Laboratories separate viruses, cell fractions and density bands in a high-speed floor centrifuge. They need a swinging-bucket rotor for it, with a bench stand and a cloth bag for the buckets, so that bands form straight across the tube and stay unmixed when the run ends. One technician loads it on the bench, carries it over and fixes it by hand. A leaking tube must not wet the chamber. A bucket that isn't properly hung must fall off or be plain to see, and no fixing part may get lost.

Rotor and buckets are autoclaved at 121 °C and wiped with 70% ethanol. The maker is a turning and milling shop. It can't peen, crack test or spin test, and can't pay for dies.

The drive's hub needs a bore 28 mm wide and 48 mm deep, its mouth coned to 36 mm over 8 mm. Teeth on its top take two 4 mm drivers on a 20 mm circle. An M8 right-hand thread starts level with their tops.

| Item | Target or limit |
|---|---|
| Sets a year | 150 |
| Tubes | trade size 25.4 × 88.9 mm, round bottom, 38.5 mL |
| Sample per run | at least 200 mL, up to 1.2 g/mL |
| Field at tube bottom | at least 90,000 × g; drive limit 24,000 rpm |
| Chamber | 370 mm across; lid 235 mm above the hub's seat; floor level with that seat |
| Loaded rotor | at most 8 kg |
| Fixing torque | at most 5 N m |
| Strength | whole at 1.2 times top speed; 3,000 full-speed runs |
| On the stand | no tipping under 100 N pressed down at the rotor's edge |
| Works cost | at most €5,000 |

## Design

**How many buckets, and how far out**

Four tubes hold 154 mL, which is too little. Six hold 231 mL and balance in opposite pairs. Eight would also fit the chamber, but hanging buckets must not touch, so the places would move out by about 15 mm and each bucket would pull some 14% harder. I take six.

The bucket's flange is 49.4 mm across. With the pivots on a radius of 51 mm, the plumb buckets stand 50.2 mm apart, which leaves 0.8 mm between flanges. A radius 1 mm smaller would make them touch. The tube's bottom then runs at 161 mm. At the drive's limit of 24,000 rpm that would give 103,900 × g, but seat and cap would yield. I set the top speed at 22,500 rpm, where 1.12 × 10⁻⁶ × 161 × 22,500² still gives 91,300 × g. The drive can turn faster and nothing on the rotor prevents it, so its controller must hold this rotor to that limit. Whether it can has still to be asked of the buyer.

**What one bucket pulls**

Bucket, cap, pins, tube and 46 g of dense liquid come to about 178 g, centred at 106 mm. At 2,356 rad/s that is 0.178 × 0.106 × 2,356² = 105 kN. This number rules the design.

A cross pin that carried it in double shear at 400 MPa would have to be 13 mm thick, and the cap's thread would carry the bucket as well. So the pin only hangs and guides the bucket. At speed a flange under the bucket's mouth lands on a seat in the rotor body, behind an arched window, and the barrel passes through the arch. The flange's underside is a sphere of 36.3 mm radius, and the seat follows it, eased above and below.

**Getting the load off the pin**

The flange must stay clear of the seat while the bucket swings, then move out onto it. Fixed hooks with a long slot would let the bucket slide out early and scrape. Each bucket therefore hangs from a sliding hanger, which a spring of 15 N/mm holds inward with 15 × 2.4 = 36 N, some 20 times the filled bucket's weight. The hanger starts to slide at about 420 rpm, when the bucket is already within 3° of level. After 1.8 mm the flange seats.

The pin stands 0.8 mm outward of the bucket's axis. At seating speed gravity would leave the bucket about 1.6° low; the offset takes back 0.9° of that, before friction.

The hanger then runs on 1.1 mm to the head of its screw. Hanger, spring and screw weigh about 12 g at 40 mm, so they pull 2.66 kN. The screw's 3.9 mm relief has 11.9 mm², which gives 224 MPa. Tightening to 3.5 N m adds about 3,500 / (0.2 × 5) = 3,500 N, or 294 MPa. At 1.2 times the speed that makes 224 × 1.44 + 294 = 617 MPa, or about 670 MPa with the twist of tightening. 17-4PH stainless aged to H900 bears that, as it yields at 1,170 MPa.

**Hanging it right**

The hooks' lips slope down and outward from a sharp crest, so a pin that hasn't dropped in slides off. The bucket must rise 2.5 mm to pass the crest, and has 3.0 mm under the head. A key pin on the cap's outer side strikes the hanger or its screw if the bucket is offered backward.

**A head that swings 105 kN six times**

A titanium body would weigh nearly 8 kg alone, and would cost far more. In 7075-T6 aluminium it weighs about 5 kg. It is 215 mm across, head, stem and foot in one piece. The vee-shaped pockets leave webs 24 mm wide, and a 10 mm rib under each web ties rim to hub.

The rim runs at 253 m/s, so as a plain ring it would carry 2,810 × 253² = 180 MPa of hoop stress from its own mass. A 2 mm slit over each arch keeps that tension out of the rim, and a 19 mm hole ends the slit without a sharp notch.

The buckets hang to 111 mm below the plane in which they spin. The chamber floor is level with the hub's seat, so the foot lies at 116 mm.

**A thin bucket under liquid pressure**

At the lower barrel, 148 mm out, the liquid presses with ½ × 1,200 × 2,356² × (0.148² − 0.075²) = 54 MPa. On a 12.8 mm bore radius and a 1.6 mm wall that is 54 × 12.8 / 1.6 = 432 MPa of hoop stress, and 622 MPa at 1.2 times the speed. Aluminium 7075-T6 breaks at 572 MPa, and a thicker wall would widen the arch and narrow the seat. The buckets are titanium grade 5, which yields at about 830 MPa. The caps stay in aluminium.

The cap closes with 4.5 turns of M30 × 1. An EPDM O-ring, which stands the autoclave, sits behind the thread and is squeezed about 24% in a plain 31 mm bore.

**Fixing it to the drive**

The drive hole is 28 mm wide and 48 mm deep, coned to 36 mm over 8 mm at its mouth, as the hub needs. Two 4 mm pins on a 20 mm circle stand 10 mm out of its ceiling and drop between the hub's teeth. The M8 tip of the tie-down shaft stands out only 8 mm, so it can't catch while the pins still ride on the teeth. The shaft's shoulder clamps the body through a thrust washer. Undone, the shaft rises 8 mm until its retaining ring meets the guide bushing, so it stays in the rotor. A 58 mm ribbed knob needs no tool.

**The stand and the bag**

The stand has a post 27.4 mm thick and a base 155 mm across. Turning it from solid would waste most of the bar, so it is sand cast in A356 from a simple pattern and core, and only post, shoulder and sole are turned. The bag is two cloth panels and a hem band, cut and sewn.

**Making 150 sets without dies**

- The body is turned from an upset forging, then milled on five axes in one set-up, anodised and balanced. Peening, crack testing and proof spinning go to outside firms.
- Buckets and caps are turned from bar. Each set is matched within 0.05 g, since 0.05 g at 106 mm pulls 29 N.
- Hangers are milled from flat bar, with slots of cutter width.
- Screws, shaft, bushing, knob and the caps' pins are turned. The springs are coiled and ground.
- Grooved pins, retaining ring, shim ring, O-rings and tubes are bought.

**Order of assembly**

Press the drive pins into the body and set it on the stand. Pass each hanger, spring and screw in through its arch, and tighten the screw with thread locker. Slide bushing and retaining ring onto the shaft from its tip. Drop in the washer, then the shaft, and screw in the bushing before the knob covers it. Fit the knob and drive in its pin. Fit each cap with its O-ring and two pins, load and close the buckets, and hang them from below.

**Check against the brief**

- Sample: met, 231 mL against 200 mL. The bore is 0.2 mm wider than the tube.
- Field: met, 91,300 × g at 22,500 rpm, against 90,000 × g.
- Chamber: met. The buckets sweep 330 mm of the 370 mm, the knob's top is 205 mm above the hub's seat (213 mm undone) under a lid at 235 mm, and the buckets hang nearly 5 mm above the floor.
- Mass: met by estimate, about 6.3 kg against 8 kg, to be weighed.
- Fixing torque: met, the knob is tightened to 3 N m, 4 N m at most, and 5 N m is allowed.
- Tipping: met. Without buckets the rotor weighs about 51 N, so it takes 51 × 77.5 / 30 = 132 N at the edge, over the 100 N asked.
- No lost parts: met, the shaft is captive.
- Badly hung buckets: to be tested by hand. One can still be forced on backward when tilted steeply, but then hangs plainly askew.
- Leaks: to be tested. I estimate that the mouth goes oval at speed and leaves about 14% squeeze.
- Straight, unmixed bands: not shown; a run with a dyed gradient must test the swing out and back.
- Autoclave and ethanol: to be tested; bleach and alkali would attack the aluminium.
- Strength at 1.2 times speed: missed. Stress grows by 1.2² = 1.44, which on an elastic sum puts the weak spots below at about 700 and 720 MPa, past the 572 MPa at which 7075-T6 breaks.
- 3,000 runs: to be tested. Handbook curves suggest 5,000 to 10,000 on plain faces at 24,000 rpm, and more at 22,500 rpm, before scatter, anodising and thread roots. A weak core could crack far sooner, so the life must be worked out again on the strengthened sections.
- Cost: not costed. Forging, titanium, machining and the outside firms' work must be priced against the €5,000. Titanium only in the buckets, bar stock and a single casting pattern serve it.

The weak spots are local. I estimate about 483 MPa at the seat's tips and the fillet behind it, and 501 MPa in a corner of the cap, against 503 MPa yield. At 24,000 rpm they would read about 550 and 570 MPa, and the bucket's neck would be right at yield; at 22,500 rpm the neck lies 12% below it. The core of a thick forging may be a fifth weaker than the handbook says. It would then yield at about 0.8 × 503 = 402 MPa and break at about 0.8 × 572 = 458 MPa, so the seat would take a set on the first spin and, on the same elastic sum, could crack even at 22,500 rpm. A wider flange would ease the seat, but the buckets leave no room for it.

A still lower speed can't cure the miss at 1.2 times speed, since the field needs at least 22,340 rpm. So before release seat, cap and bucket neck must be strengthened to hold there, even with a weak core, which may add weight. Their new sections have still to be worked out, and the model that follows doesn't have them.

The rating therefore stands only after that work and after proof spin, leak test and cycle test.

design.py (build123d, millimetres) builds the pieces and their assembly, and ends with product, the parts list, where each made piece names the folder of its shop programs. Its other words: bodies: what moves as one, the first standing still; joins: how the copies of a body hold; joints: a tree, each at 0 in the pose drawn; after: joints that move first; holds_by: the pair that keeps a setting, or hand, or load; lifts_off: kept on by its weight, or free to be pulled out; stops: copies that meet at the end of a range; springs: their two ends; order: each copy with the way it comes from, and how far; show: about six seconds of the product at work; comes_out: pulls right out; beside: lies by the product; prop: only held or worked on; part_of: the larger machine; yearly: how many are made in a year; spec: the ratings, loads, sizes and flows of such a product; turn: leaves its place by turning; fills: oil, gas, sand, potting or vacuum in a vessel, not drawn.

FILE: design.py
"""Six-place swinging bucket rotor, 6 x 38.5 mL, on its stand."""
import math

from build123d import *


# Layout. Heights on the rotor count from the plane in which the buckets spin, those on a bucket from its pin.
PLACES, FIRST = 6, -90  # the first bucket faces the front
PIVOT_R, SPIN_Z = 51, 157
R_MAX, RPM = 161, 22500  # the drive allows 24,000, at which seat and cap would yield
STROKE = 1.8  # of a hanger, with the flange on its seat
PIN_OFFSET = 0.8  # outward of the bucket's axis, so that the bucket lies level when it seats

# Body
HEAD_R, HEAD_TOP, HEAD_BOTTOM = 107.5, 51, -19
CROWN_R, CROWN_DROP, CROWN_ROUND, SHOULDER_ROUND = 50, 1.5, 400, 28
SKIRT_R, SKIRT_TOP, SKIRT_ROUND = 105, -7, 40
RIM_R, RECESS_R, RECESS_Z, BLEND = 85, 66, -13.6, 70  # the underside is dished over each cap
HUB_R, HUB_Z = 29, -26
RIB_W, RIB_FILLET = 10, 3  # a rib under each web ties the rim to the hub
STEM_R, STEM_FILLET = 20, 4
FOOT_R, FOOT_H, FOOT_Z, FOOT_FILLET, FOOT_ROUND = 28, 10, -116, 2, 0.6
RELIEF_D, RELIEF_R, SLIT_W = 19, 80, 2
ARCH_R, ARCH_ROUND, MOUTH_X, MOUTH_ANGLE = 16.4, 2.5, 102, 30
POCKET_BACK, POCKET_ROUND, POCKET_FILLET, WEB_W = 41.5, 17, 15, 24  # the pockets are vees, and leave webs of even width
SEAT_EASE, SEAT_WRAP = 1.2, 26  # the seat is the flange's sphere, but flatter up and down, and straight from so many degrees below the axis, which spares its tips
DRIVE_R, DRIVE_DEPTH, DRIVE_MOUTH_R, DRIVE_CONE = 14, 48, 18, 8  # takes the centrifuge's hub
DRIVE_PIN_D, DRIVE_PIN_L, DRIVE_PIN_OUT, DRIVE_PIN_R = 4, 20, 10, 10  # grooved pins, ISO 8741
SHAFT_BORE, TIP_BORE, WEB, CHAMBER_DEPTH = 14.5, 8.2, 12, 22  # the shaft's shoulder clamps the web
DISH_NOSE = HUB_R - RIB_W  # the radius that joins two ribs at the hub
DRIVE_TOP = FOOT_Z + DRIVE_DEPTH
WEB_TOP = DRIVE_TOP + WEB

# Tube
TUBE_D, TUBE_L, TUBE_WALL, TUBE_ML = 25.4, 88.9, 0.5, 38.5  # 25 x 89 (1 x 3.5 in)
TUBE_Z = PIVOT_R + STROKE - R_MAX

# Bucket
MOUTH_Z, NECK_R, NECK_Z, NECK_FILLET = -24, 17.5, -30.3, 6
FLANGE_R, FLANGE_TOP, FLANGE_ROUND, FLANGE_EASE = 24.7, -32.7, 0.8, 3
BALL_R, BALL_DROP = 36.3, 8.7  # the flange's underside is a sphere, centred so far below the pin
ROOT_R, ROOT_FILLET, TAPER_Z = 15.7, 4.5, -54
BARREL_TOP_R, BARREL_R, WAIST_Z, BUCKET_Z, TIP_FLAT_R = 14.7, 14.4, -95.5, -112, 4
BORE_R, BORE_LEAD = 12.8, 0.5  # for the 25 x 89 tube
CAP_THREAD, CAP_PITCH, THREAD_DEPTH = 30, 1, 7.5  # M30 x 1; it ends above the flange, which carries the bucket
RING_BORE, RING_CORD = 28, 1.6  # stretched into the groove behind the cap's thread
GLAND_R, GLAND_DEPTH, GLAND_LEAD = 15.5, 2, 0.5  # squeezes the O-ring 24%, so that it still seals when the mouth goes oval at speed
THREAD_LEAD, RELIEF_W = 0.7, 1.5  # chamfer and relief of the fine threads
GLAND_Z, STEP_Z = MOUTH_Z - GLAND_DEPTH, MOUTH_Z - THREAD_DEPTH

# Cap and its pins
DISC_TOP, DISC_ROUND = -17.4, 0.5
POST_R, POST_FILLET, POST_TOP, POST_ROUND, CONE_TOP = 7.5, 1.5, -12, 3, -5
TAB_R, TAB_W, TAB_ROOT, TAB_TOP, TAB_ROUND, TAB_COVE = 4, 4.6, -6.5, 5, 3.5, 2.286
SKIRT_L, SKIRT_LEAD, HOLLOW_R, HOLLOW_TOP, HOLLOW_FILLET = 6.5, 0.8, 13, -19.1, 0.5  # the tube's rim stands in the hollow
PIN_D, PIN_L = 3, 23
PIN_HOLE, PIN_KNURL_D, KEY_KNURL_L = 3.08, 3.1, 6  # both pins are knurled where they sit in the cap
KEY_Z, KEY_L, KEY_OUT, KEY_ROUND, KEY_LEAD = -6, 16, 14, 1.4, 0.3  # keeps the cross pin off the hooks if the bucket is offered backward
CAP_NECK_R, CAP_END = CAP_THREAD / 2 - THREAD_LEAD, MOUTH_Z - SKIRT_L

# Hanger, about the pivot, with its spring and screw
SOCKET_W, SOCKET_H, SOCKET_FILLET, SOCKET_PLAY = 18, 12, 2, 0.15  # oblong along the hoop stress
HANGER_BACK, HANGER_WALL, HANGER_BORE, HANGER_HOLE, SHANK_LEAD = -22.5, 2, 10.2, 6.6, 2
FORK_BACK, FORK_FRONT, FORK_W, FORK_GAP, THROAT_W = -3.6, 4, 25.4, 16.5, 12.7
LIP_TOP, LIP_SLOPE = 1, 2.5  # the slope runs to a sharp crest at the groove
GROOVE_D, GROOVE_L, GROOVE_BACK = 3.175, 23.6, -2.7  # open inward, so that the pin lies free once the flange is seated
OVERRUN = 1.1  # of the hanger past its stroke, to the screw's head; body and bucket stretch 0.48 at top speed
SPRING_WIRE, SPRING_D, SPRING_COILS, SPRING_L, SPRING_FREE = 1.4, 9.8, 3.75, 11.5, 13.9  # bears being pressed solid by its own weight
SCREW_THREAD, SCREW_PITCH, SCREW_L, SCREW_SHANK_D = 5, 0.8, 8, 6.4  # M5, tightened to 3.5 N m
SCREW_ROOT_D, SCREW_RELIEF, SCREW_FILLET = 3.9, 2, 0.5
SCREW_HEAD_D, SCREW_HEAD_H, SCREW_BEVEL = 11.6, 2.5, 1.4  # the bevel clears the cap's post
HEX_AF, HEX_PLAY, HEX_DEPTH, HEX_DRILL_DEPTH = 4, 0.05, 3, 7  # for a 4 mm hexagon key
TAP_DEPTH, TAP_DRILL_DEPTH = 9.5, 11
SHANK_W, SHANK_H, SOCKET_X = SOCKET_W - SOCKET_PLAY, SOCKET_H - SOCKET_PLAY, PIVOT_R + HANGER_BACK
SCREW_SHANK_L = HANGER_WALL + SPRING_L
SCREW_TOP, THROAT_X = SCREW_SHANK_L + SCREW_HEAD_H, HANGER_BACK + SCREW_SHANK_L - STROKE - OVERRUN

# Tie-down
KNOB_Z, KNOB_R, KNOB_H, KNOB_RIM, KNOB_ROUND = 62, 29, 26.5, 10.5, 0.8
KNOB_HUB_R, KNOB_COVE, KNOB_DOME, KNOB_DISH_R, KNOB_DISH = 22.3, 4, 1.2, 20, 0.4
RIBS, FLUTE_D, FLUTE_R = 54, 3.175, 30
SHAFT_D, BUSH_FLANGE_D, BUSH_FLANGE_H = 10, 21.5, 1
KNOB_BORE, KNOB_BORE_L = 10.02, 19
KNOB_PIN_D, KNOB_PIN_L, KNOB_PIN_Z = 3, 40, 6  # grooved pin, ISO 8740
TIP_THREAD, TIP_PITCH, TIP_OUT = 8, 1.25, 8  # M8; it can't reach the spindle while the drive pins stand on the hub's teeth
WASHER_BORE, WASHER_D, WASHER_T = 8.1, 14, 1  # DIN 988 8 x 14 x 1, under the shaft's shoulder
BUSH_THREAD, BUSH_PITCH, BUSH_L, BUSH_TAPPED, BUSH_BORE = 20, 1, 8, 10, 10.1  # M20 x 1
SPANNER_D, SPANNER_R, SPANNER_DEPTH = 2, 7.2, 2.5  # for a pin spanner
CLIP_T, CLIP_GROOVE, CLIP_SLOT = 1, 9.6, 1.1  # DIN 471 10 x 1
CLIP_LUG, CLIP_B, CLIP_HOLE, CLIP_WIDE, CLIP_GAP = 3.3, 1.8, 1.5, 3, 2.4
SHAFT_Z, CLIP_Z = WEB_TOP + WASHER_T, HEAD_TOP - BUSH_L - TIP_OUT - CLIP_T
SHAFT_TIP, SHAFT_CLIP, SHAFT_PIN, SHAFT_TOP = (z - SHAFT_Z for z in (DRIVE_TOP - TIP_OUT, CLIP_Z, KNOB_Z + KNOB_PIN_Z, KNOB_Z + KNOB_BORE_L))
BUSH_NECK_R, KNOB_EDGE = BUSH_THREAD / 2 - THREAD_LEAD, KNOB_H - KNOB_DOME

# Stand
BASE_R, BASE_H, BASE_DRAFT, BASE_ROUND, BASE_CONE = 77.5, 16, 0.7, 2.5, 25
BOSS_R, BOSS_FILLET, BOSS_DRAFT, BOSS_H = 26, 6, 0.5, SPIN_Z + FOOT_Z
SPIGOT_R, SPIGOT_H, SPIGOT_LEAD = 13.7, 34, 1.5
SOLE_R, STAND_WALL = 69.5, 6  # the base is cored out
STAND_TOP = BOSS_H + SPIGOT_H

CLOTH, BAG_L, BAG_UNDER, BAG_OVER, BAG_HEM = 0.5, 270, 170, 162, 40
BAG_FOLD_R, BAG_FOLD = 4, 181
BAG_AT, BAG_TURN = (230, -118), -20

UP = (Align.CENTER, Align.CENTER, Align.MIN)
DOWN = (Align.CENTER, Align.CENTER, Align.MAX)
ANGLES = [FIRST + k * 360 / PLACES for k in range(PLACES)]


def outline(*corners):
    """A closed face through corners (x, y) or (x, y, radius)."""
    with BuildSketch() as sketch:
        Polygon(*[c[:2] for c in corners], align=None)
        for x, y, radius in (c for c in corners if len(c) == 3):
            fillet(sketch.vertices().sort_by_distance((x, y))[0], radius)
    return sketch.sketch


def on_flange(r):
    """How far below the pin the flange's underside lies, at r from the bucket's axis."""
    return BALL_DROP + math.sqrt(BALL_R**2 - r**2)


def on_wall(x):
    """Half the width of a pocket's vee, at x from the rotor's axis."""
    half = math.pi / PLACES
    return x * math.tan(half) - WEB_W / 2 / math.cos(half)


def body_section():
    foot, tapped, chamber = FOOT_Z + FOOT_H, HEAD_TOP - BUSH_TAPPED, HEAD_TOP - CHAMBER_DEPTH
    core = (BUSH_THREAD - BUSH_PITCH) / 2
    return outline(
        (TIP_BORE / 2, DRIVE_TOP), (DRIVE_R, DRIVE_TOP), (DRIVE_R, FOOT_Z + DRIVE_CONE), (DRIVE_MOUTH_R, FOOT_Z),  # drive hole
        (FOOT_R, FOOT_Z, FOOT_ROUND), (FOOT_R, foot, FOOT_ROUND), (STEM_R, foot, FOOT_FILLET), (STEM_R, HUB_Z, STEM_FILLET),  # stem
        (HUB_R, HUB_Z), (RIM_R, HEAD_BOTTOM), (SKIRT_R, HEAD_BOTTOM),  # underside
        (HEAD_R, SKIRT_TOP, SKIRT_ROUND), (HEAD_R, HEAD_TOP - CROWN_DROP, SHOULDER_ROUND), (CROWN_R, HEAD_TOP, CROWN_ROUND),
        (BUSH_THREAD / 2, HEAD_TOP), (BUSH_THREAD / 2, tapped), (core, tapped), (core, chamber),  # centre bore
        (SHAFT_BORE / 2, chamber), (SHAFT_BORE / 2, WEB_TOP), (TIP_BORE / 2, WEB_TOP))


def tunnel(half, depth):
    """A room along x through half an outline: round above, and open below."""
    with BuildPart() as room:
        with BuildSketch():
            add(half)
        revolve(axis=Axis.X, revolution_arc=180)
        extrude(room.faces().filter_by(Plane.XY), depth, dir=(0, 0, -1))
    return room.part


def pocket():
    """The room of one bucket, along +x, with the seat behind the arch."""
    out, deep = HEAD_R + 2, 1 - HEAD_BOTTOM
    flare = ARCH_R + (out - MOUTH_X) * math.tan(math.radians(MOUTH_ANGLE))
    centre = PIVOT_R + STROKE + BALL_DROP - SEAT_EASE
    with BuildSketch() as arc:
        with Locations((0, SEAT_EASE)):
            Circle(BALL_R)
        Rectangle(2 * BALL_R - 1, out, align=(Align.CENTER, Align.MIN), mode=Mode.INTERSECT)
    seat = Pos(centre, 0) * Rot(0, SEAT_WRAP, 90) * tunnel(arc.sketch, 2 * BALL_R)
    vee = tunnel(outline((POCKET_BACK, 0), (out, 0), (out, on_wall(out)), (POCKET_BACK, on_wall(POCKET_BACK), POCKET_ROUND)), deep)
    arch = tunnel(outline((RELIEF_R, 0), (out, 0), (out, flare), (MOUTH_X, ARCH_R), (RELIEF_R, ARCH_R)), deep)
    with BuildPart() as room:
        add(vee)
        add(seat, mode=Mode.INTERSECT)
        fillet(room.edges(Select.NEW).filter_by_position(Axis.Z, HEAD_BOTTOM, HEAD_TOP), POCKET_FILLET)
        add(arch)
        fillet(room.edges(Select.NEW).filter_by_position(Axis.Z, HEAD_BOTTOM, HEAD_TOP), ARCH_ROUND)
    return room.part


def dish():
    """The room over one cap, along +x, between two ribs."""
    low, wide = HUB_Z - 1, (HEAD_R - RIB_W) * math.tan(math.pi / PLACES)
    with BuildPart() as room:
        with BuildSketch(Plane.YZ):
            add(outline((0, RECESS_Z), (0, low), (RIM_R, low), (RIM_R, HEAD_BOTTOM), (RECESS_R, RECESS_Z, BLEND)))
        revolve(axis=Axis.Z)
        with BuildSketch():
            add(outline((RIB_W, 0, DISH_NOSE), (HEAD_R, -wide), (HEAD_R, wide)))
        extrude(amount=low, mode=Mode.INTERSECT)
        fillet(room.edges(Select.NEW).filter_by_position(Axis.Z, HEAD_BOTTOM, 0), RIB_FILLET)
    return room.part


def hanger_socket():
    with BuildPart() as socket:
        with BuildSketch():
            SlotOverall(SOCKET_W, SOCKET_H)
        extrude(amount=-HANGER_BACK)
        fillet(socket.edges().group_by(Axis.Z)[0], SOCKET_FILLET)
    return socket.part


def make_body():
    rooms, socket = (dish(), pocket()), hanger_socket()
    with BuildPart() as body:
        with BuildSketch(Plane.XZ):
            add(body_section())
        revolve(axis=Axis.Z)
        with PolarLocations(0, PLACES, FIRST):
            for room in rooms:
                add(room, mode=Mode.SUBTRACT)
        with BuildSketch():  # slits take the hoop stress out of the rim, and end in holes
            with PolarLocations(RELIEF_R, PLACES, FIRST):
                Circle(RELIEF_D / 2)
                Rectangle(HEAD_R, SLIT_W, align=(Align.MIN, Align.CENTER))
        extrude(amount=HEAD_TOP, mode=Mode.SUBTRACT)
        floors = [Rot(0, 0, angle) * Pos(SOCKET_X, 0, PIN_OFFSET) * Plane.YZ.location for angle in ANGLES]
        with Locations(*floors):  # the hangers' sockets and their tapped holes
            add(socket, mode=Mode.SUBTRACT)
            Hole(SCREW_THREAD / 2, TAP_DEPTH)
            Hole((SCREW_THREAD - SCREW_PITCH) / 2, TAP_DRILL_DEPTH)
        with Locations((0, 0, DRIVE_TOP)), PolarLocations(DRIVE_PIN_R, 2):
            Cylinder(DRIVE_PIN_D / 2, DRIVE_PIN_L - DRIVE_PIN_OUT, align=UP, mode=Mode.SUBTRACT)
    return body.part


def bucket_section():
    root, rim = (ROOT_R, -on_flange(ROOT_R)), (FLANGE_R, -on_flange(FLANGE_R))
    taper, waist = (BARREL_TOP_R, TAPER_Z), (BARREL_R, WAIST_Z)
    with BuildSketch() as section:
        with BuildLine():
            Line(root, taper)
            barrel = Line(taper, waist)
            TangentArc(waist, (TIP_FLAT_R, BUCKET_Z), tangent=barrel % 1)
            Polyline((TIP_FLAT_R, BUCKET_Z), (0, BUCKET_Z), (0, TUBE_Z))
            RadiusArc((0, TUBE_Z), (BORE_R, TUBE_Z + BORE_R), -BORE_R)
            Polyline((BORE_R, TUBE_Z + BORE_R), (BORE_R, STEP_Z - BORE_LEAD), (BORE_R + BORE_LEAD, STEP_Z), (CAP_THREAD / 2, STEP_Z), (CAP_THREAD / 2, GLAND_Z),
                     (GLAND_R, GLAND_Z), (GLAND_R, MOUTH_Z - GLAND_LEAD), (GLAND_R + GLAND_LEAD, MOUTH_Z),
                     (NECK_R, MOUTH_Z), (NECK_R, NECK_Z), (FLANGE_R, FLANGE_TOP), rim)
            RadiusArc(rim, root, BALL_R)
        make_face()
        for corner, radius in ((root, ROOT_FILLET), (rim, FLANGE_EASE), ((FLANGE_R, FLANGE_TOP), FLANGE_ROUND), ((NECK_R, NECK_Z), NECK_FILLET)):
            fillet(section.vertices().sort_by_distance(corner)[0], radius)
    return section.sketch


def make_bucket():
    with BuildPart() as bucket:
        with BuildSketch(Plane.XZ):
            add(bucket_section())
        revolve(axis=Axis.Z)
    return bucket.part


def cap_section():
    thread = CAP_THREAD / 2
    return outline(
        (0, HOLLOW_TOP), (HOLLOW_R, HOLLOW_TOP, HOLLOW_FILLET), (HOLLOW_R, CAP_END + SKIRT_LEAD), (HOLLOW_R + SKIRT_LEAD, CAP_END),  # hollow
        (CAP_NECK_R, CAP_END), (thread, CAP_END + THREAD_LEAD), (thread, GLAND_Z), (CAP_NECK_R, GLAND_Z),  # skirt
        (CAP_NECK_R, MOUTH_Z), (NECK_R, MOUTH_Z), (NECK_R, DISC_TOP, DISC_ROUND),  # disc
        (POST_R, DISC_TOP, POST_FILLET), (POST_R, POST_TOP, POST_ROUND), (TAB_R, CONE_TOP), (TAB_R, TAB_TOP, TAB_ROUND), (0, TAB_TOP))


def make_cap():
    with BuildPart() as cap:
        with BuildSketch(Plane.XZ):
            add(cap_section())
        revolve(axis=Axis.Z)
        with BuildSketch(Plane.YZ):  # two flats leave the tab
            with Locations(*[(side * (TAB_W / 2 + POST_R), TAB_ROOT + POST_R) for side in (1, -1)]):
                RectangleRounded(2 * POST_R, 2 * POST_R, TAB_COVE)
        extrude(amount=POST_R, both=True, mode=Mode.SUBTRACT)
        with Locations(Plane.XZ.location * Pos(PIN_OFFSET, 0)):
            Hole(PIN_HOLE / 2)
        with Locations(Plane.YZ.offset(KEY_OUT).location * Pos(0, KEY_Z)):
            Hole(PIN_HOLE / 2, KEY_L)
    return cap.part


def make_cross_pin():
    with BuildPart() as pin:
        with BuildSketch(Plane.XZ):
            SlotOverall(PIN_L, PIN_D, rotation=90)
            Rectangle(PIN_KNURL_D, TAB_W)
            split(bisect_by=Plane.YZ)
        revolve(axis=Axis.Z)
    return pin.part


def make_key_pin():
    with BuildPart() as pin:
        Cylinder(PIN_D / 2, KEY_L, align=UP)
        Cylinder(PIN_KNURL_D / 2, KEY_KNURL_L, align=UP)
        fillet(pin.edges().sort_by(Axis.Z)[-1], KEY_ROUND)
        chamfer(pin.edges().sort_by(Axis.Z)[0], KEY_LEAD)
    return pin.part


def make_hanger():
    half = SHANK_H / 2
    with BuildPart() as hanger:
        with BuildSketch(Plane.YZ.offset(HANGER_BACK)):
            SlotOverall(SHANK_W, SHANK_H)
        extrude(amount=FORK_BACK - HANGER_BACK)
        chamfer(hanger.edges().group_by(Axis.X)[0], SHANK_LEAD)
        with BuildSketch(Plane.YZ.offset(FORK_BACK)):
            SlotOverall(FORK_W, SHANK_H)
        extrude(amount=FORK_FRONT - FORK_BACK)
        with BuildSketch(Plane.XZ):  # the lips slope down and outward, so that a missed pin slides off
            Polygon((FORK_FRONT, LIP_TOP - LIP_SLOPE), (FORK_FRONT, half), (GROOVE_BACK, half), (GROOVE_BACK, LIP_TOP), (FORK_FRONT - LIP_SLOPE, LIP_TOP), align=None)
        extrude(amount=FORK_W / 2, both=True, mode=Mode.SUBTRACT)
        with BuildSketch():  # room for the cap's post between the hooks, and for the screw's head behind them
            with Locations((FORK_FRONT, 0)):
                Circle(FORK_GAP / 2)
            Rectangle(-THROAT_X, THROAT_W, align=(Align.MAX, Align.CENTER))
        extrude(amount=half, both=True, mode=Mode.SUBTRACT)
        with BuildPart(Pos(GROOVE_BACK, 0, -PIN_D / 2), mode=Mode.SUBTRACT) as groove:  # blind at both ends
            Box(GROOVE_D / 2 - GROOVE_BACK, GROOVE_L, SHANK_H, align=(Align.MIN, Align.CENTER, Align.MIN))
            fillet(groove.edges().group_by(Axis.Z)[0] + groove.edges().filter_by(Axis.Z), GROOVE_D / 2)
        with Locations(Plane.YZ.offset(THROAT_X)):
            CounterBoreHole(HANGER_HOLE / 2, HANGER_BORE / 2, THROAT_X - HANGER_BACK - HANGER_WALL)
    return hanger.part


def screw_section():
    root, thread, shank, head = SCREW_ROOT_D / 2, SCREW_THREAD / 2, SCREW_SHANK_D / 2, SCREW_HEAD_D / 2
    return outline(
        (0, -SCREW_L), (root, -SCREW_L), (thread, thread - root - SCREW_L), (thread, -SCREW_RELIEF), (root, -SCREW_RELIEF, SCREW_FILLET), (root, 0, SCREW_FILLET),
        (shank, 0), (shank, SCREW_SHANK_L), (head, SCREW_SHANK_L), (head, SCREW_TOP - SCREW_BEVEL), (head - SCREW_BEVEL, SCREW_TOP), (0, SCREW_TOP))


def make_hanger_screw():
    with BuildPart() as screw:
        with BuildSketch(Plane.XZ):
            add(screw_section())
        revolve(axis=Axis.Z)
        with Locations((0, 0, SCREW_TOP)):
            Hole(HEX_AF / 2, HEX_DRILL_DEPTH)
        with BuildSketch(Plane.XY.offset(SCREW_TOP)):
            RegularPolygon((HEX_AF + HEX_PLAY) / 2, 6, major_radius=False)
        extrude(amount=-HEX_DEPTH, mode=Mode.SUBTRACT)
    return screw.part


def make_hanger_spring():
    with BuildPart() as spring:
        with BuildSketch():
            Circle(SPRING_D / 2)
            Circle(SPRING_D / 2 - SPRING_WIRE, mode=Mode.SUBTRACT)
        extrude(amount=SPRING_L)
    return spring.part


def shaft_section():
    r, tip, groove = SHAFT_D / 2, TIP_THREAD / 2, CLIP_GROOVE / 2
    return outline(
        (0, SHAFT_TIP), (tip - 1, SHAFT_TIP), (tip, SHAFT_TIP + 1), (tip, 0), (r, 0),
        (r, SHAFT_CLIP), (groove, SHAFT_CLIP), (groove, SHAFT_CLIP + CLIP_SLOT), (r, SHAFT_CLIP + CLIP_SLOT),
        (r, SHAFT_TOP - 1), (r - 0.5, SHAFT_TOP), (0, SHAFT_TOP))


def make_shaft():
    with BuildPart() as shaft:
        with BuildSketch(Plane.XZ):
            add(shaft_section())
        revolve(axis=Axis.Z)
        with Locations(Plane.YZ.location * Pos(0, SHAFT_PIN)):
            Hole(KNOB_PIN_D / 2)
    return shaft.part


def bushing_section():
    thread, flange, bore = BUSH_THREAD / 2, BUSH_FLANGE_D / 2, BUSH_BORE / 2
    return outline(
        (bore, -BUSH_L), (BUSH_NECK_R, -BUSH_L), (thread, THREAD_LEAD - BUSH_L), (thread, -RELIEF_W), (BUSH_NECK_R, -RELIEF_W),
        (BUSH_NECK_R, 0), (flange, 0), (flange, BUSH_FLANGE_H), (bore, BUSH_FLANGE_H))


def make_bushing():
    with BuildPart() as bushing:
        with BuildSketch(Plane.XZ):
            add(bushing_section())
        revolve(axis=Axis.Z)
        with Locations((0, 0, BUSH_FLANGE_H)), PolarLocations(SPANNER_R, 2):
            Hole(SPANNER_D / 2, SPANNER_DEPTH)
    return bushing.part


def knob_section():
    under = KNOB_EDGE - KNOB_RIM
    return outline(
        (0, KNOB_BORE_L), (KNOB_BORE / 2, KNOB_BORE_L), (KNOB_BORE / 2, 0), (KNOB_HUB_R, 0, KNOB_ROUND), (KNOB_HUB_R, under - 2, KNOB_COVE),
        (KNOB_R, under, KNOB_ROUND), (KNOB_R, KNOB_EDGE, KNOB_ROUND), (KNOB_DISH_R + 1, KNOB_H), (0, KNOB_H))


def make_knob():
    with BuildPart() as knob:
        with BuildSketch(Plane.XZ):
            add(knob_section())
        revolve(axis=Axis.Z)
        with Locations((0, 0, KNOB_H)):
            Hole(KNOB_DISH_R, KNOB_DISH)
        with Locations(Plane.YZ.location * Pos(0, KNOB_PIN_Z)):
            Hole(KNOB_PIN_D / 2)
        with PolarLocations(FLUTE_R, RIBS):
            Cylinder(FLUTE_D / 2, KNOB_H, align=UP, mode=Mode.SUBTRACT)
    return knob.part


def stand_section():
    roof, core = BOSS_H - 1.5 * STAND_WALL, BOSS_R - STAND_WALL - 1
    return outline(
        (0, STAND_TOP), (SPIGOT_R - SPIGOT_LEAD, STAND_TOP), (SPIGOT_R, STAND_TOP - 3 * SPIGOT_LEAD), (SPIGOT_R, BOSS_H, 1),  # post
        (BOSS_R - BOSS_DRAFT, BOSS_H), (BOSS_R, BASE_CONE, BOSS_FILLET), (BASE_R - BASE_DRAFT, BASE_H, BASE_ROUND), (BASE_R, 0),  # base
        (SOLE_R, 0), (SOLE_R - 1, BASE_H - STAND_WALL, 3), (core, BASE_CONE - STAND_WALL, 8), (core - 2, roof, 5), (0, roof))  # hollow


def make_stand():
    with BuildPart() as stand:
        with BuildSketch(Plane.XZ):
            add(stand_section())
        revolve(axis=Axis.Z)
    return stand.part


def folded_cloth(layer, length):
    """Cloth folded about the y axis; layer 0 is the innermost."""
    r = BAG_FOLD_R + layer * CLOTH
    with BuildPart() as cloth:
        with BuildSketch(Plane.XZ):
            with BuildLine():
                fold = CenterArc((0, 0), r + CLOTH / 2, -90, BAG_FOLD)
                PolarLine(fold @ 0, BAG_UNDER, 180)
                PolarLine(fold @ 1, BAG_OVER, BAG_FOLD)
            trace(line_width=CLOTH)
        extrude(amount=-length)
    return cloth.part


def make_bag_back():
    return folded_cloth(0, BAG_L)


def make_bag_front():
    return folded_cloth(1, BAG_L)


def make_bag_hem():
    return folded_cloth(2, BAG_HEM)


def make_tube():
    with BuildPart() as tube:
        with BuildSketch(Plane.XZ):
            r = TUBE_D / 2
            with BuildLine():
                Polyline((r, r), (r, TUBE_L), (r - TUBE_WALL, TUBE_L), (r - TUBE_WALL, r))
                RadiusArc((r - TUBE_WALL, r), (0, TUBE_WALL), r - TUBE_WALL)
                Line((0, TUBE_WALL), (0, 0))
                RadiusArc((0, 0), (r, r), -r)
            make_face()
        revolve(axis=Axis.Z)
    return tube.part


def make_o_ring():
    with BuildPart() as ring:
        Torus((RING_BORE + RING_CORD) / 2, RING_CORD / 2)
    return ring.part


def grooved_pin(d, length):
    with BuildPart() as pin:
        Cylinder(d / 2, length, align=UP)
        chamfer(pin.edges().filter_by(GeomType.CIRCLE), d / 10)
    return pin.part


def make_drive_pin():
    return grooved_pin(DRIVE_PIN_D, DRIVE_PIN_L)


def make_knob_pin():
    return grooved_pin(KNOB_PIN_D, KNOB_PIN_L)


def make_thrust_washer():
    with BuildPart() as washer:
        Cylinder(WASHER_D / 2, WASHER_T, align=UP)
        Hole(WASHER_BORE / 2)
    return washer.part


def make_retaining_ring():
    inner, across = CLIP_GROOVE / 2, (CLIP_GAP + CLIP_WIDE) / 2
    with BuildPart() as ring:
        with BuildSketch() as flat:
            with Locations((0, 0.2 * CLIP_B)):
                Circle(inner + 0.8 * CLIP_B)
            with Locations((-across, -0.6 * inner), (across, -0.6 * inner)):
                Rectangle(CLIP_WIDE, inner + CLIP_LUG, align=(Align.CENTER, Align.MAX))
            Circle(inner + CLIP_LUG, mode=Mode.INTERSECT)
            Circle(inner, mode=Mode.SUBTRACT)
            Rectangle(CLIP_GAP, inner + 2 * CLIP_LUG, align=(Align.CENTER, Align.MAX), mode=Mode.SUBTRACT)
            fillet(flat.vertices(), 0.15 * CLIP_B)
            down = math.sqrt((inner + CLIP_LUG - CLIP_HOLE) ** 2 - across**2)
            with Locations((-across, -down), (across, -down)):
                Circle(CLIP_HOLE / 2, mode=Mode.SUBTRACT)
        extrude(amount=CLIP_T)
    return ring.part


ROTOR = Pos(0, 0, SPIN_Z)
PIVOTS = [ROTOR * Rot(0, 0, angle) * Pos(PIVOT_R, 0, PIN_OFFSET) for angle in ANGLES]
HUNG = [pivot * Pos(-PIN_OFFSET, 0, 0) for pivot in PIVOTS]
BAG = Pos(*BAG_AT, BAG_FOLD_R + 3 * CLOTH) * Rot(0, 0, BAG_TURN)
OUTWARD = Rot(0, 90, 0)

if __name__ == "__main__":
    bucket, cap, cross_pin, key_pin, o_ring, tube = make_bucket(), make_cap(), make_cross_pin(), make_key_pin(), make_o_ring(), make_tube()
    hanger, screw, spring, drive_pin = make_hanger(), make_hanger_screw(), make_hanger_spring(), make_drive_pin()
    assembly = Compound(children=[
        Location() * make_stand(),  # Stand-1
        ROTOR * make_body(),  # Body-1
        *[ROTOR * Pos(x, 0, DRIVE_TOP - DRIVE_PIN_OUT) * drive_pin for x in (DRIVE_PIN_R, -DRIVE_PIN_R)],  # Drive pin
        ROTOR * Pos(0, 0, WEB_TOP) * make_thrust_washer(),  # Thrust washer-1
        ROTOR * Pos(0, 0, SHAFT_Z) * make_shaft(),  # Tie-down shaft-1
        ROTOR * Pos(0, 0, CLIP_Z) * make_retaining_ring(),  # Retaining ring-1
        ROTOR * Pos(0, 0, HEAD_TOP) * make_bushing(),  # Guide bushing-1
        ROTOR * Pos(0, 0, KNOB_Z) * make_knob(),  # Knob-1
        ROTOR * Pos(-KNOB_PIN_L / 2, 0, KNOB_Z + KNOB_PIN_Z) * OUTWARD * make_knob_pin(),  # Knob pin-1
        *[pivot * hanger for pivot in PIVOTS],  # Hanger
        *[pivot * Pos(HANGER_BACK + HANGER_WALL, 0, 0) * OUTWARD * spring for pivot in PIVOTS],  # Hanger spring
        *[pivot * Pos(HANGER_BACK, 0, 0) * OUTWARD * screw for pivot in PIVOTS],  # Hanger screw
        *[place * cap for place in HUNG],  # Cap
        *[pivot * Rot(90, 0, 0) * cross_pin for pivot in PIVOTS],  # Cross pin
        *[place * Pos(KEY_OUT - KEY_L, 0, KEY_Z) * OUTWARD * key_pin for place in HUNG],  # Key pin
        *[place * bucket for place in HUNG],  # Bucket
        *[place * Pos(0, 0, MOUTH_Z - GLAND_DEPTH / 2) * o_ring for place in HUNG],  # O-ring
        *[place * Pos(0, 0, TUBE_Z) * tube for place in HUNG],  # Tube
        BAG * make_bag_back(),  # Bag back-1
        BAG * make_bag_front(),  # Bag front-1
        BAG * Pos(0, BAG_L - BAG_HEM, 0) * make_bag_hem(),  # Bag hem-1
    ])


def at(place, x=0, y=0, z=0):
    """A point of the product, given about the pivot of a place."""
    return [round(v, 3) for v in (PIVOTS[place - 1] * Pos(x, y, z)).position]


def way(place, x=0, y=0, z=0):
    """A direction at a place: x is outward."""
    return [round(v, 5) for v in (Rot(0, 0, ANGLES[place - 1]) * Pos(x, y, z)).position]


EACH = range(1, PLACES + 1)
UNHOOK = RECESS_Z - DISC_TOP - PIN_OFFSET
CAP_TURNS = (SKIRT_L - GLAND_DEPTH) / CAP_PITCH
KNOB_TURNS = TIP_OUT / TIP_PITCH
BARREL, KNOB_GRIP = at(1, x=-PIN_OFFSET - BARREL_R, z=-90), [KNOB_R, 0, SPIN_Z + KNOB_Z + KNOB_EDGE - KNOB_RIM / 2]
BAG_WAY = list(BAG.y_axis.direction)

product = {
    "name": "Six-place swinging bucket rotor, 6 x 38.5 mL",
    "yearly": 150,
    "part_of": "high-speed floor centrifuge",
    "pieces": {
        "Stand": {"folder": "stand", "material": "aluminium A356", "finish": "gloss black paint"},
        # The body is also shot peened, crack tested and proof spun, which sets its fillets and beds its seats; the shop has no such steps
        "Body": {"folder": "body", "material": "aluminium 7075-T6", "finish": "#141416 anodised aluminium"},
        "Bucket": {"folder": "bucket", "material": "titanium grade 5", "finish": "titanium",
                   "threads": [{"male": False, "d": CAP_THREAD, "pitch": CAP_PITCH, "from": [0, 0, GLAND_Z], "to": [0, 0, STEP_Z]}]},
        "Cap": {"folder": "cap", "material": "aluminium 7075-T6", "finish": "#1f5a9e anodised aluminium",
                "threads": [{"male": True, "d": CAP_THREAD, "pitch": CAP_PITCH, "from": [0, 0, GLAND_Z], "to": [0, 0, CAP_END]}]},
        "Cross pin": {"folder": "cross_pin", "material": "stainless steel 420", "finish": "stainless steel"},
        "Key pin": {"folder": "key_pin", "material": "stainless steel 420", "finish": "stainless steel"},
        "Hanger": {"folder": "hanger", "material": "aluminium 7075-T6", "finish": "#141416 anodised aluminium"},
        "Hanger screw": {"folder": "hanger_screw", "material": "stainless steel 17-4PH", "finish": "blackened steel",
                         "threads": [{"male": True, "d": SCREW_THREAD, "pitch": SCREW_PITCH, "from": [0, 0, 0], "to": [0, 0, -SCREW_L]}]},
        "Hanger spring": {"folder": "hanger_spring", "material": "stainless spring steel 301", "finish": "stainless steel"},
        "Tie-down shaft": {"folder": "shaft", "material": "stainless steel 303", "finish": "stainless steel"},
        "Guide bushing": {"folder": "bushing", "material": "stainless steel 303", "finish": "stainless steel",
                          "threads": [{"male": True, "d": BUSH_THREAD, "pitch": BUSH_PITCH, "from": [0, 0, 0], "to": [0, 0, -BUSH_L]}]},
        "Knob": {"folder": "knob", "material": "aluminium 6061-T6", "finish": "#1c1c1e anodised aluminium"},
        "Bag back": {"folder": "bag_back", "material": "fabric", "finish": "#4a62b5 fabric"},
        "Bag front": {"folder": "bag_front", "material": "fabric", "finish": "#4a62b5 fabric"},
        "Bag hem": {"folder": "bag_hem", "material": "fabric", "finish": "#4a62b5 fabric"},
        "Retaining ring": {"bought": "shaft circlip DIN 471 10 x 1, groove 9.6 x 1.1, stainless", "material": "stainless spring steel 301", "finish": "stainless steel", "grams": 0.43},
        "Drive pin": {"bought": "grooved pin ISO 8741 4 x 20, stainless", "material": "stainless steel 303", "finish": "stainless steel", "grams": 2},
        "Knob pin": {"bought": "grooved pin ISO 8740 3 x 40, stainless", "material": "stainless steel 303", "finish": "stainless steel", "grams": 2.2},
        "Thrust washer": {"bought": "shim ring DIN 988 8 x 14 x 1, stainless", "material": "stainless spring steel 301", "finish": "stainless steel", "grams": 0.8},
        "O-ring": {"bought": "ORING 28x1.6", "material": "rubber EPDM"},
        "Tube": {"bought": "thin-wall centrifuge tube 25 x 89, 38.5 mL", "material": "PP", "finish": "clear", "grams": 3, "prop": True},
    },
    "bodies": {
        "stand": ["Stand-1"],
        "rotor": ["Body-1", "Drive pin-1", "Drive pin-2", "Thrust washer-1", "Guide bushing-1", *[f"{piece}-{n}" for n in EACH for piece in ("Hanger screw", "Hanger spring")]],
        "tie-down": ["Tie-down shaft-1", "Retaining ring-1", "Knob-1", "Knob pin-1"],
        **{f"hanger {n}": [f"Hanger-{n}"] for n in EACH},
        **{f"cap {n}": [f"Cap-{n}", f"Cross pin-{n}", f"Key pin-{n}", f"O-ring-{n}"] for n in EACH},
        **{f"bucket {n}": [f"Bucket-{n}", f"Tube-{n}"] for n in EACH},  # the tube lies loose, shut in by the cap
    },
    "joins": [
        ["Drive pin-1", "Body-1", "press"], ["Drive pin-2", "Body-1", "press"], ["Knob pin-1", "Knob-1", "press"], ["Knob pin-1", "Tie-down shaft-1", "press"],
        ["Retaining ring-1", "Tie-down shaft-1", "snap"], ["Bag back-1", "Bag front-1", "sew"], ["Bag hem-1", "Bag front-1", "sew"],
        *[[f"{pin}-{n}", f"Cap-{n}", "press"] for n in EACH for pin in ("Cross pin", "Key pin")],
        *[[copy, "Body-1", "glue"] for copy in ("Guide bushing-1", *[f"Hanger screw-{n}" for n in EACH])],  # thread locker
    ],
    "joints": [
        {"name": "spin", "type": "turn-slide", "on": "stand", "moves": "rotor", "at": [0, 0, BOSS_H], "axis": [0, 0, 1],
         "range": {"slide": [0, SPIGOT_H]}, "lifts_off": True},
        # On the hub the shaft is a screw in the spindle, held by its own clamping; on the stand it is free
        {"name": "knob", "type": "turn-slide", "on": "rotor", "moves": "tie-down", "at": [0, 0, SPIN_Z], "axis": [0, 0, 1],
         "range": {"slide": [0, TIP_OUT]}, "holds_by": "hand"},
        *[joint for n in EACH for joint in (
            # Once the flange is seated, the hanger alone runs on by OVERRUN to the head of its screw
            {"name": f"seat {n}", "type": "slide", "on": "rotor", "moves": f"hanger {n}", "at": at(n), "axis": way(n, x=1),
             "range": [0, STROKE], "after": {f"swing {n}.turn": 90}},
            # The slide lifts the pin out of its hooks, and only at rest; the spin, not a stop, ends the swing
            {"name": f"swing {n}", "type": "turn-slide", "on": f"hanger {n}", "moves": f"cap {n}", "at": at(n), "axis": [0, 0, 1], "about": way(n, y=-1),
             "range": {"slide": [0, UNHOOK], "turn": [0, 90]}, "holds_by": "load"},
            # Caps are opened and shut off the rotor
            {"name": f"thread {n}", "type": "screw", "on": f"cap {n}", "moves": f"bucket {n}", "at": at(n, x=-PIN_OFFSET), "axis": [0, 0, -1],
             "pitch": CAP_PITCH, "range": [0, 360 * CAP_TURNS], "comes_out": True, "holds_by": [f"O-ring-{n}", f"Bucket-{n}"]},
        )],
    ],
    "stops": [
        {"joint": "knob.slide", "at": 0, "between": ["Tie-down shaft-1", "Body-1"]},
        {"joint": "knob.slide", "at": TIP_OUT, "between": ["Retaining ring-1", "Guide bushing-1"]},
        *[stop for n in EACH for stop in (
            {"joint": f"seat {n}", "at": 0, "between": [f"Hanger-{n}", "Body-1"]},
            {"joint": f"seat {n}", "at": STROKE, "between": [f"Bucket-{n}", "Body-1"]},
            {"joint": f"thread {n}", "at": 0, "between": [f"Bucket-{n}", f"Cap-{n}"]},
        )],
    ],
    "springs": [{"copy": f"Hanger spring-{n}", "from": [f"hanger {n}", at(n, x=HANGER_BACK + HANGER_WALL)],
                 "to": ["rotor", at(n, x=HANGER_BACK + SCREW_SHANK_L)]} for n in EACH],
    "order": [
        {"put": ["Stand-1"]},
        {"group": "body", "steps": [{"put": ["Body-1"]}, {"put": ["Drive pin-1", "Drive pin-2"], "from": [0, 0, -1], "travel": 60}]},
        {"put": ["@body"], "from": [0, 0, 1], "travel": 40},
        *[{"put": [f"{piece}-{n}"], "from": way(n, x=1), "travel": 100} for n in EACH for piece in ("Hanger", "Hanger spring", "Hanger screw")],
        {"group": "shaft", "steps": [
            {"put": ["Tie-down shaft-1"]}, *[{"put": [copy], "from": [0, 0, -1], "travel": 135} for copy in ("Guide bushing-1", "Retaining ring-1")]]},
        *[{"put": [copy], "from": [0, 0, 1], "travel": 135} for copy in ("Thrust washer-1", "@shaft")],
        {"put": ["Knob-1"], "from": [0, 0, 1], "travel": 25},
        {"put": ["Knob pin-1"], "from": [1, 0, 0], "travel": 50},
        *[step for n in EACH for step in (
            {"group": f"bucket {n}", "steps": [
                {"put": [f"Bucket-{n}"]},
                {"put": [f"Tube-{n}"], "from": [0, 0, 1], "travel": 90},
                {"group": f"cap {n}", "steps": [
                    {"put": [f"Cap-{n}"]},
                    {"put": [f"O-ring-{n}"], "from": [0, 0, -1], "travel": 10},
                    {"put": [f"Cross pin-{n}"], "from": way(n, y=1), "travel": 30},
                    {"put": [f"Key pin-{n}"], "from": way(n, x=1), "travel": 20}]},
                {"put": [f"@cap {n}"], "from": [0, 0, 1], "travel": 15}]},
            {"put": [f"@bucket {n}"], "path": [[0, 0, 2.7], way(n, x=8), way(n, x=8, z=-20), way(n, x=70, z=-5)]},
        )],
        # The bag is sewn flat and folded afterwards
        {"group": "bag", "steps": [{"put": ["Bag back-1"]}, *[{"put": [copy], "from": BAG_WAY, "travel": BAG_L} for copy in ("Bag front-1", "Bag hem-1")]]},
        {"put": ["@bag"], "from": [1, 0, 0], "travel": 50},
    ],
    "fills": [{"in": f"Tube-{n}", "of": "water", "litres": TUBE_ML / 1000} for n in EACH],
    "beside": ["Bag back-1", "Bag front-1", "Bag hem-1"],
    "show": [
        {"move": {"spin.turn": 120, **{f"swing {n}.turn": 90 for n in EACH}}, "seconds": 2},
        {"move": {"spin.turn": 600, **{f"seat {n}": STROKE for n in EACH}}, "seconds": 1.2, "steady": True},
        {"move": {"spin.turn": 960, **{f"seat {n}": 0 for n in EACH}}, "seconds": 1, "steady": True},
        {"move": {"spin.turn": 1080, **{f"swing {n}.turn": 0 for n in EACH}}, "seconds": 2},
    ],
    "spec": {
        "rpm": RPM, "rcf": round(1.12e-6 * R_MAX * RPM**2, -2), "range_c": [2, 121],  # it runs at 2 to 40; 121 is the autoclave, at rest
        # Bucket, cap and O-ring are wetted only if a tube leaks
        "wetted": ["Tube-1", "Bucket-1", "Cap-1", "O-ring-1"], "meets": ["water", "ethanol", "autoclave"],
        "loads": [{"joint": "knob.turn", "newton_metres": 4}, {"joint": "thread 1", "newton_metres": 1.5}],
        "acts": [
            {"act": "tube from hole", "mate": "tube 25 x 89", "from": 0, "to": MOUTH_Z - TUBE_Z, "grip": "Tube-1", "at": at(1, x=-PIN_OFFSET, z=TUBE_Z + TUBE_L - 1),
             "hold": "Bucket-1", "by": [["Tube-1", "Bucket-1"], "suction"], "curve": [[0, 0.8], [10, 0.5], [MOUTH_Z - TUBE_Z, 0.4]], "source": "worked"},
            {"act": "screw cap", "joint": "thread 1", "from": 360 * CAP_TURNS, "to": 0, "grip": "Bucket-1", "at": BARREL, "hold": "Cap-1",
             "by": [["O-ring-1", "Bucket-1"], ["Bucket-1", "Cap-1"], "grease"], "curve": [[360 * CAP_TURNS, 10], [540, 15], [360, 290], [10, 290], [0, 800]], "source": "worked"},
            {"act": "bucket hang", "joint": "swing 1.slide", "from": UNHOOK, "to": 0, "grip": "Bucket-1", "at": BARREL, "hold": "Body-1",
             "by": [["Cross pin-1", "Hanger-1"]], "curve": [[UNHOOK, -1.7], [0, -1.7]], "source": "worked"},
            {"act": "rock the bucket", "joint": "swing 1.turn", "from": 0, "to": 30, "grip": "Bucket-1", "at": BARREL, "hold": "Body-1",
             "by": [["Cross pin-1", "Hanger-1"]], "curve": [[0, 0], [30, 0.6]], "source": "worked"},
            {"act": "lift", "joint": "spin.slide", "from": 0, "to": SPIGOT_H, "grip": "Body-1", "at": [SKIRT_R, 0, SPIN_Z + HEAD_BOTTOM], "hold": "Stand-1",
             "by": [["Body-1", "Stand-1"]], "curve": [[0, 62], [SPIGOT_H, 62]], "source": "worked"},
            # The next three are done on the centrifuge's hub
            {"act": "turn until the drive pins drop", "joint": "spin.turn", "from": 0, "to": 90, "grip": "Body-1", "at": at(1, x=MOUTH_X - PIVOT_R, y=ARCH_R, z=-10), "hold": "Stand-1",
             "by": [["Body-1", "Stand-1"]], "curve": [[0, 300], [90, 250]], "source": "worked"},
            {"act": "rotor fix", "joint": "knob.turn", "from": 360 * KNOB_TURNS, "to": 0, "grip": "Knob-1", "at": KNOB_GRIP, "hold": "Body-1",
             "by": [["Tie-down shaft-1", "Body-1"], "the thread of the centrifuge's spindle"], "curve": [[360 * KNOB_TURNS, 20], [25, 40], [0, 3000]], "source": "worked"},
            {"act": "undo the knob", "joint": "knob.turn", "from": 0, "to": 360 * KNOB_TURNS, "grip": "Knob-1", "at": KNOB_GRIP, "hold": "Body-1",
             "by": [["Tie-down shaft-1", "Body-1"], "the thread of the centrifuge's spindle"], "curve": [[0, 2200], [25, 40], [360 * KNOB_TURNS, 20]], "source": "worked"},
            {"act": "unhook the bucket", "joint": "swing 1.slide", "from": 0, "to": UNHOOK, "grip": "Bucket-1", "at": BARREL, "hold": "Body-1",
             "by": [["Cross pin-1", "Hanger-1"]], "curve": [[0, 1.7], [UNHOOK, 1.7]], "source": "worked"},
            {"act": "unscrew the cap", "joint": "thread 1", "from": 0, "to": 360 * CAP_TURNS, "grip": "Bucket-1", "at": BARREL, "hold": "Cap-1",
             "by": [["O-ring-1", "Bucket-1"], ["Bucket-1", "Cap-1"], "grease"], "curve": [[0, 500], [10, 290], [360, 290], [540, 15], [360 * CAP_TURNS, 10]], "source": "worked"},
        ],
    },
}
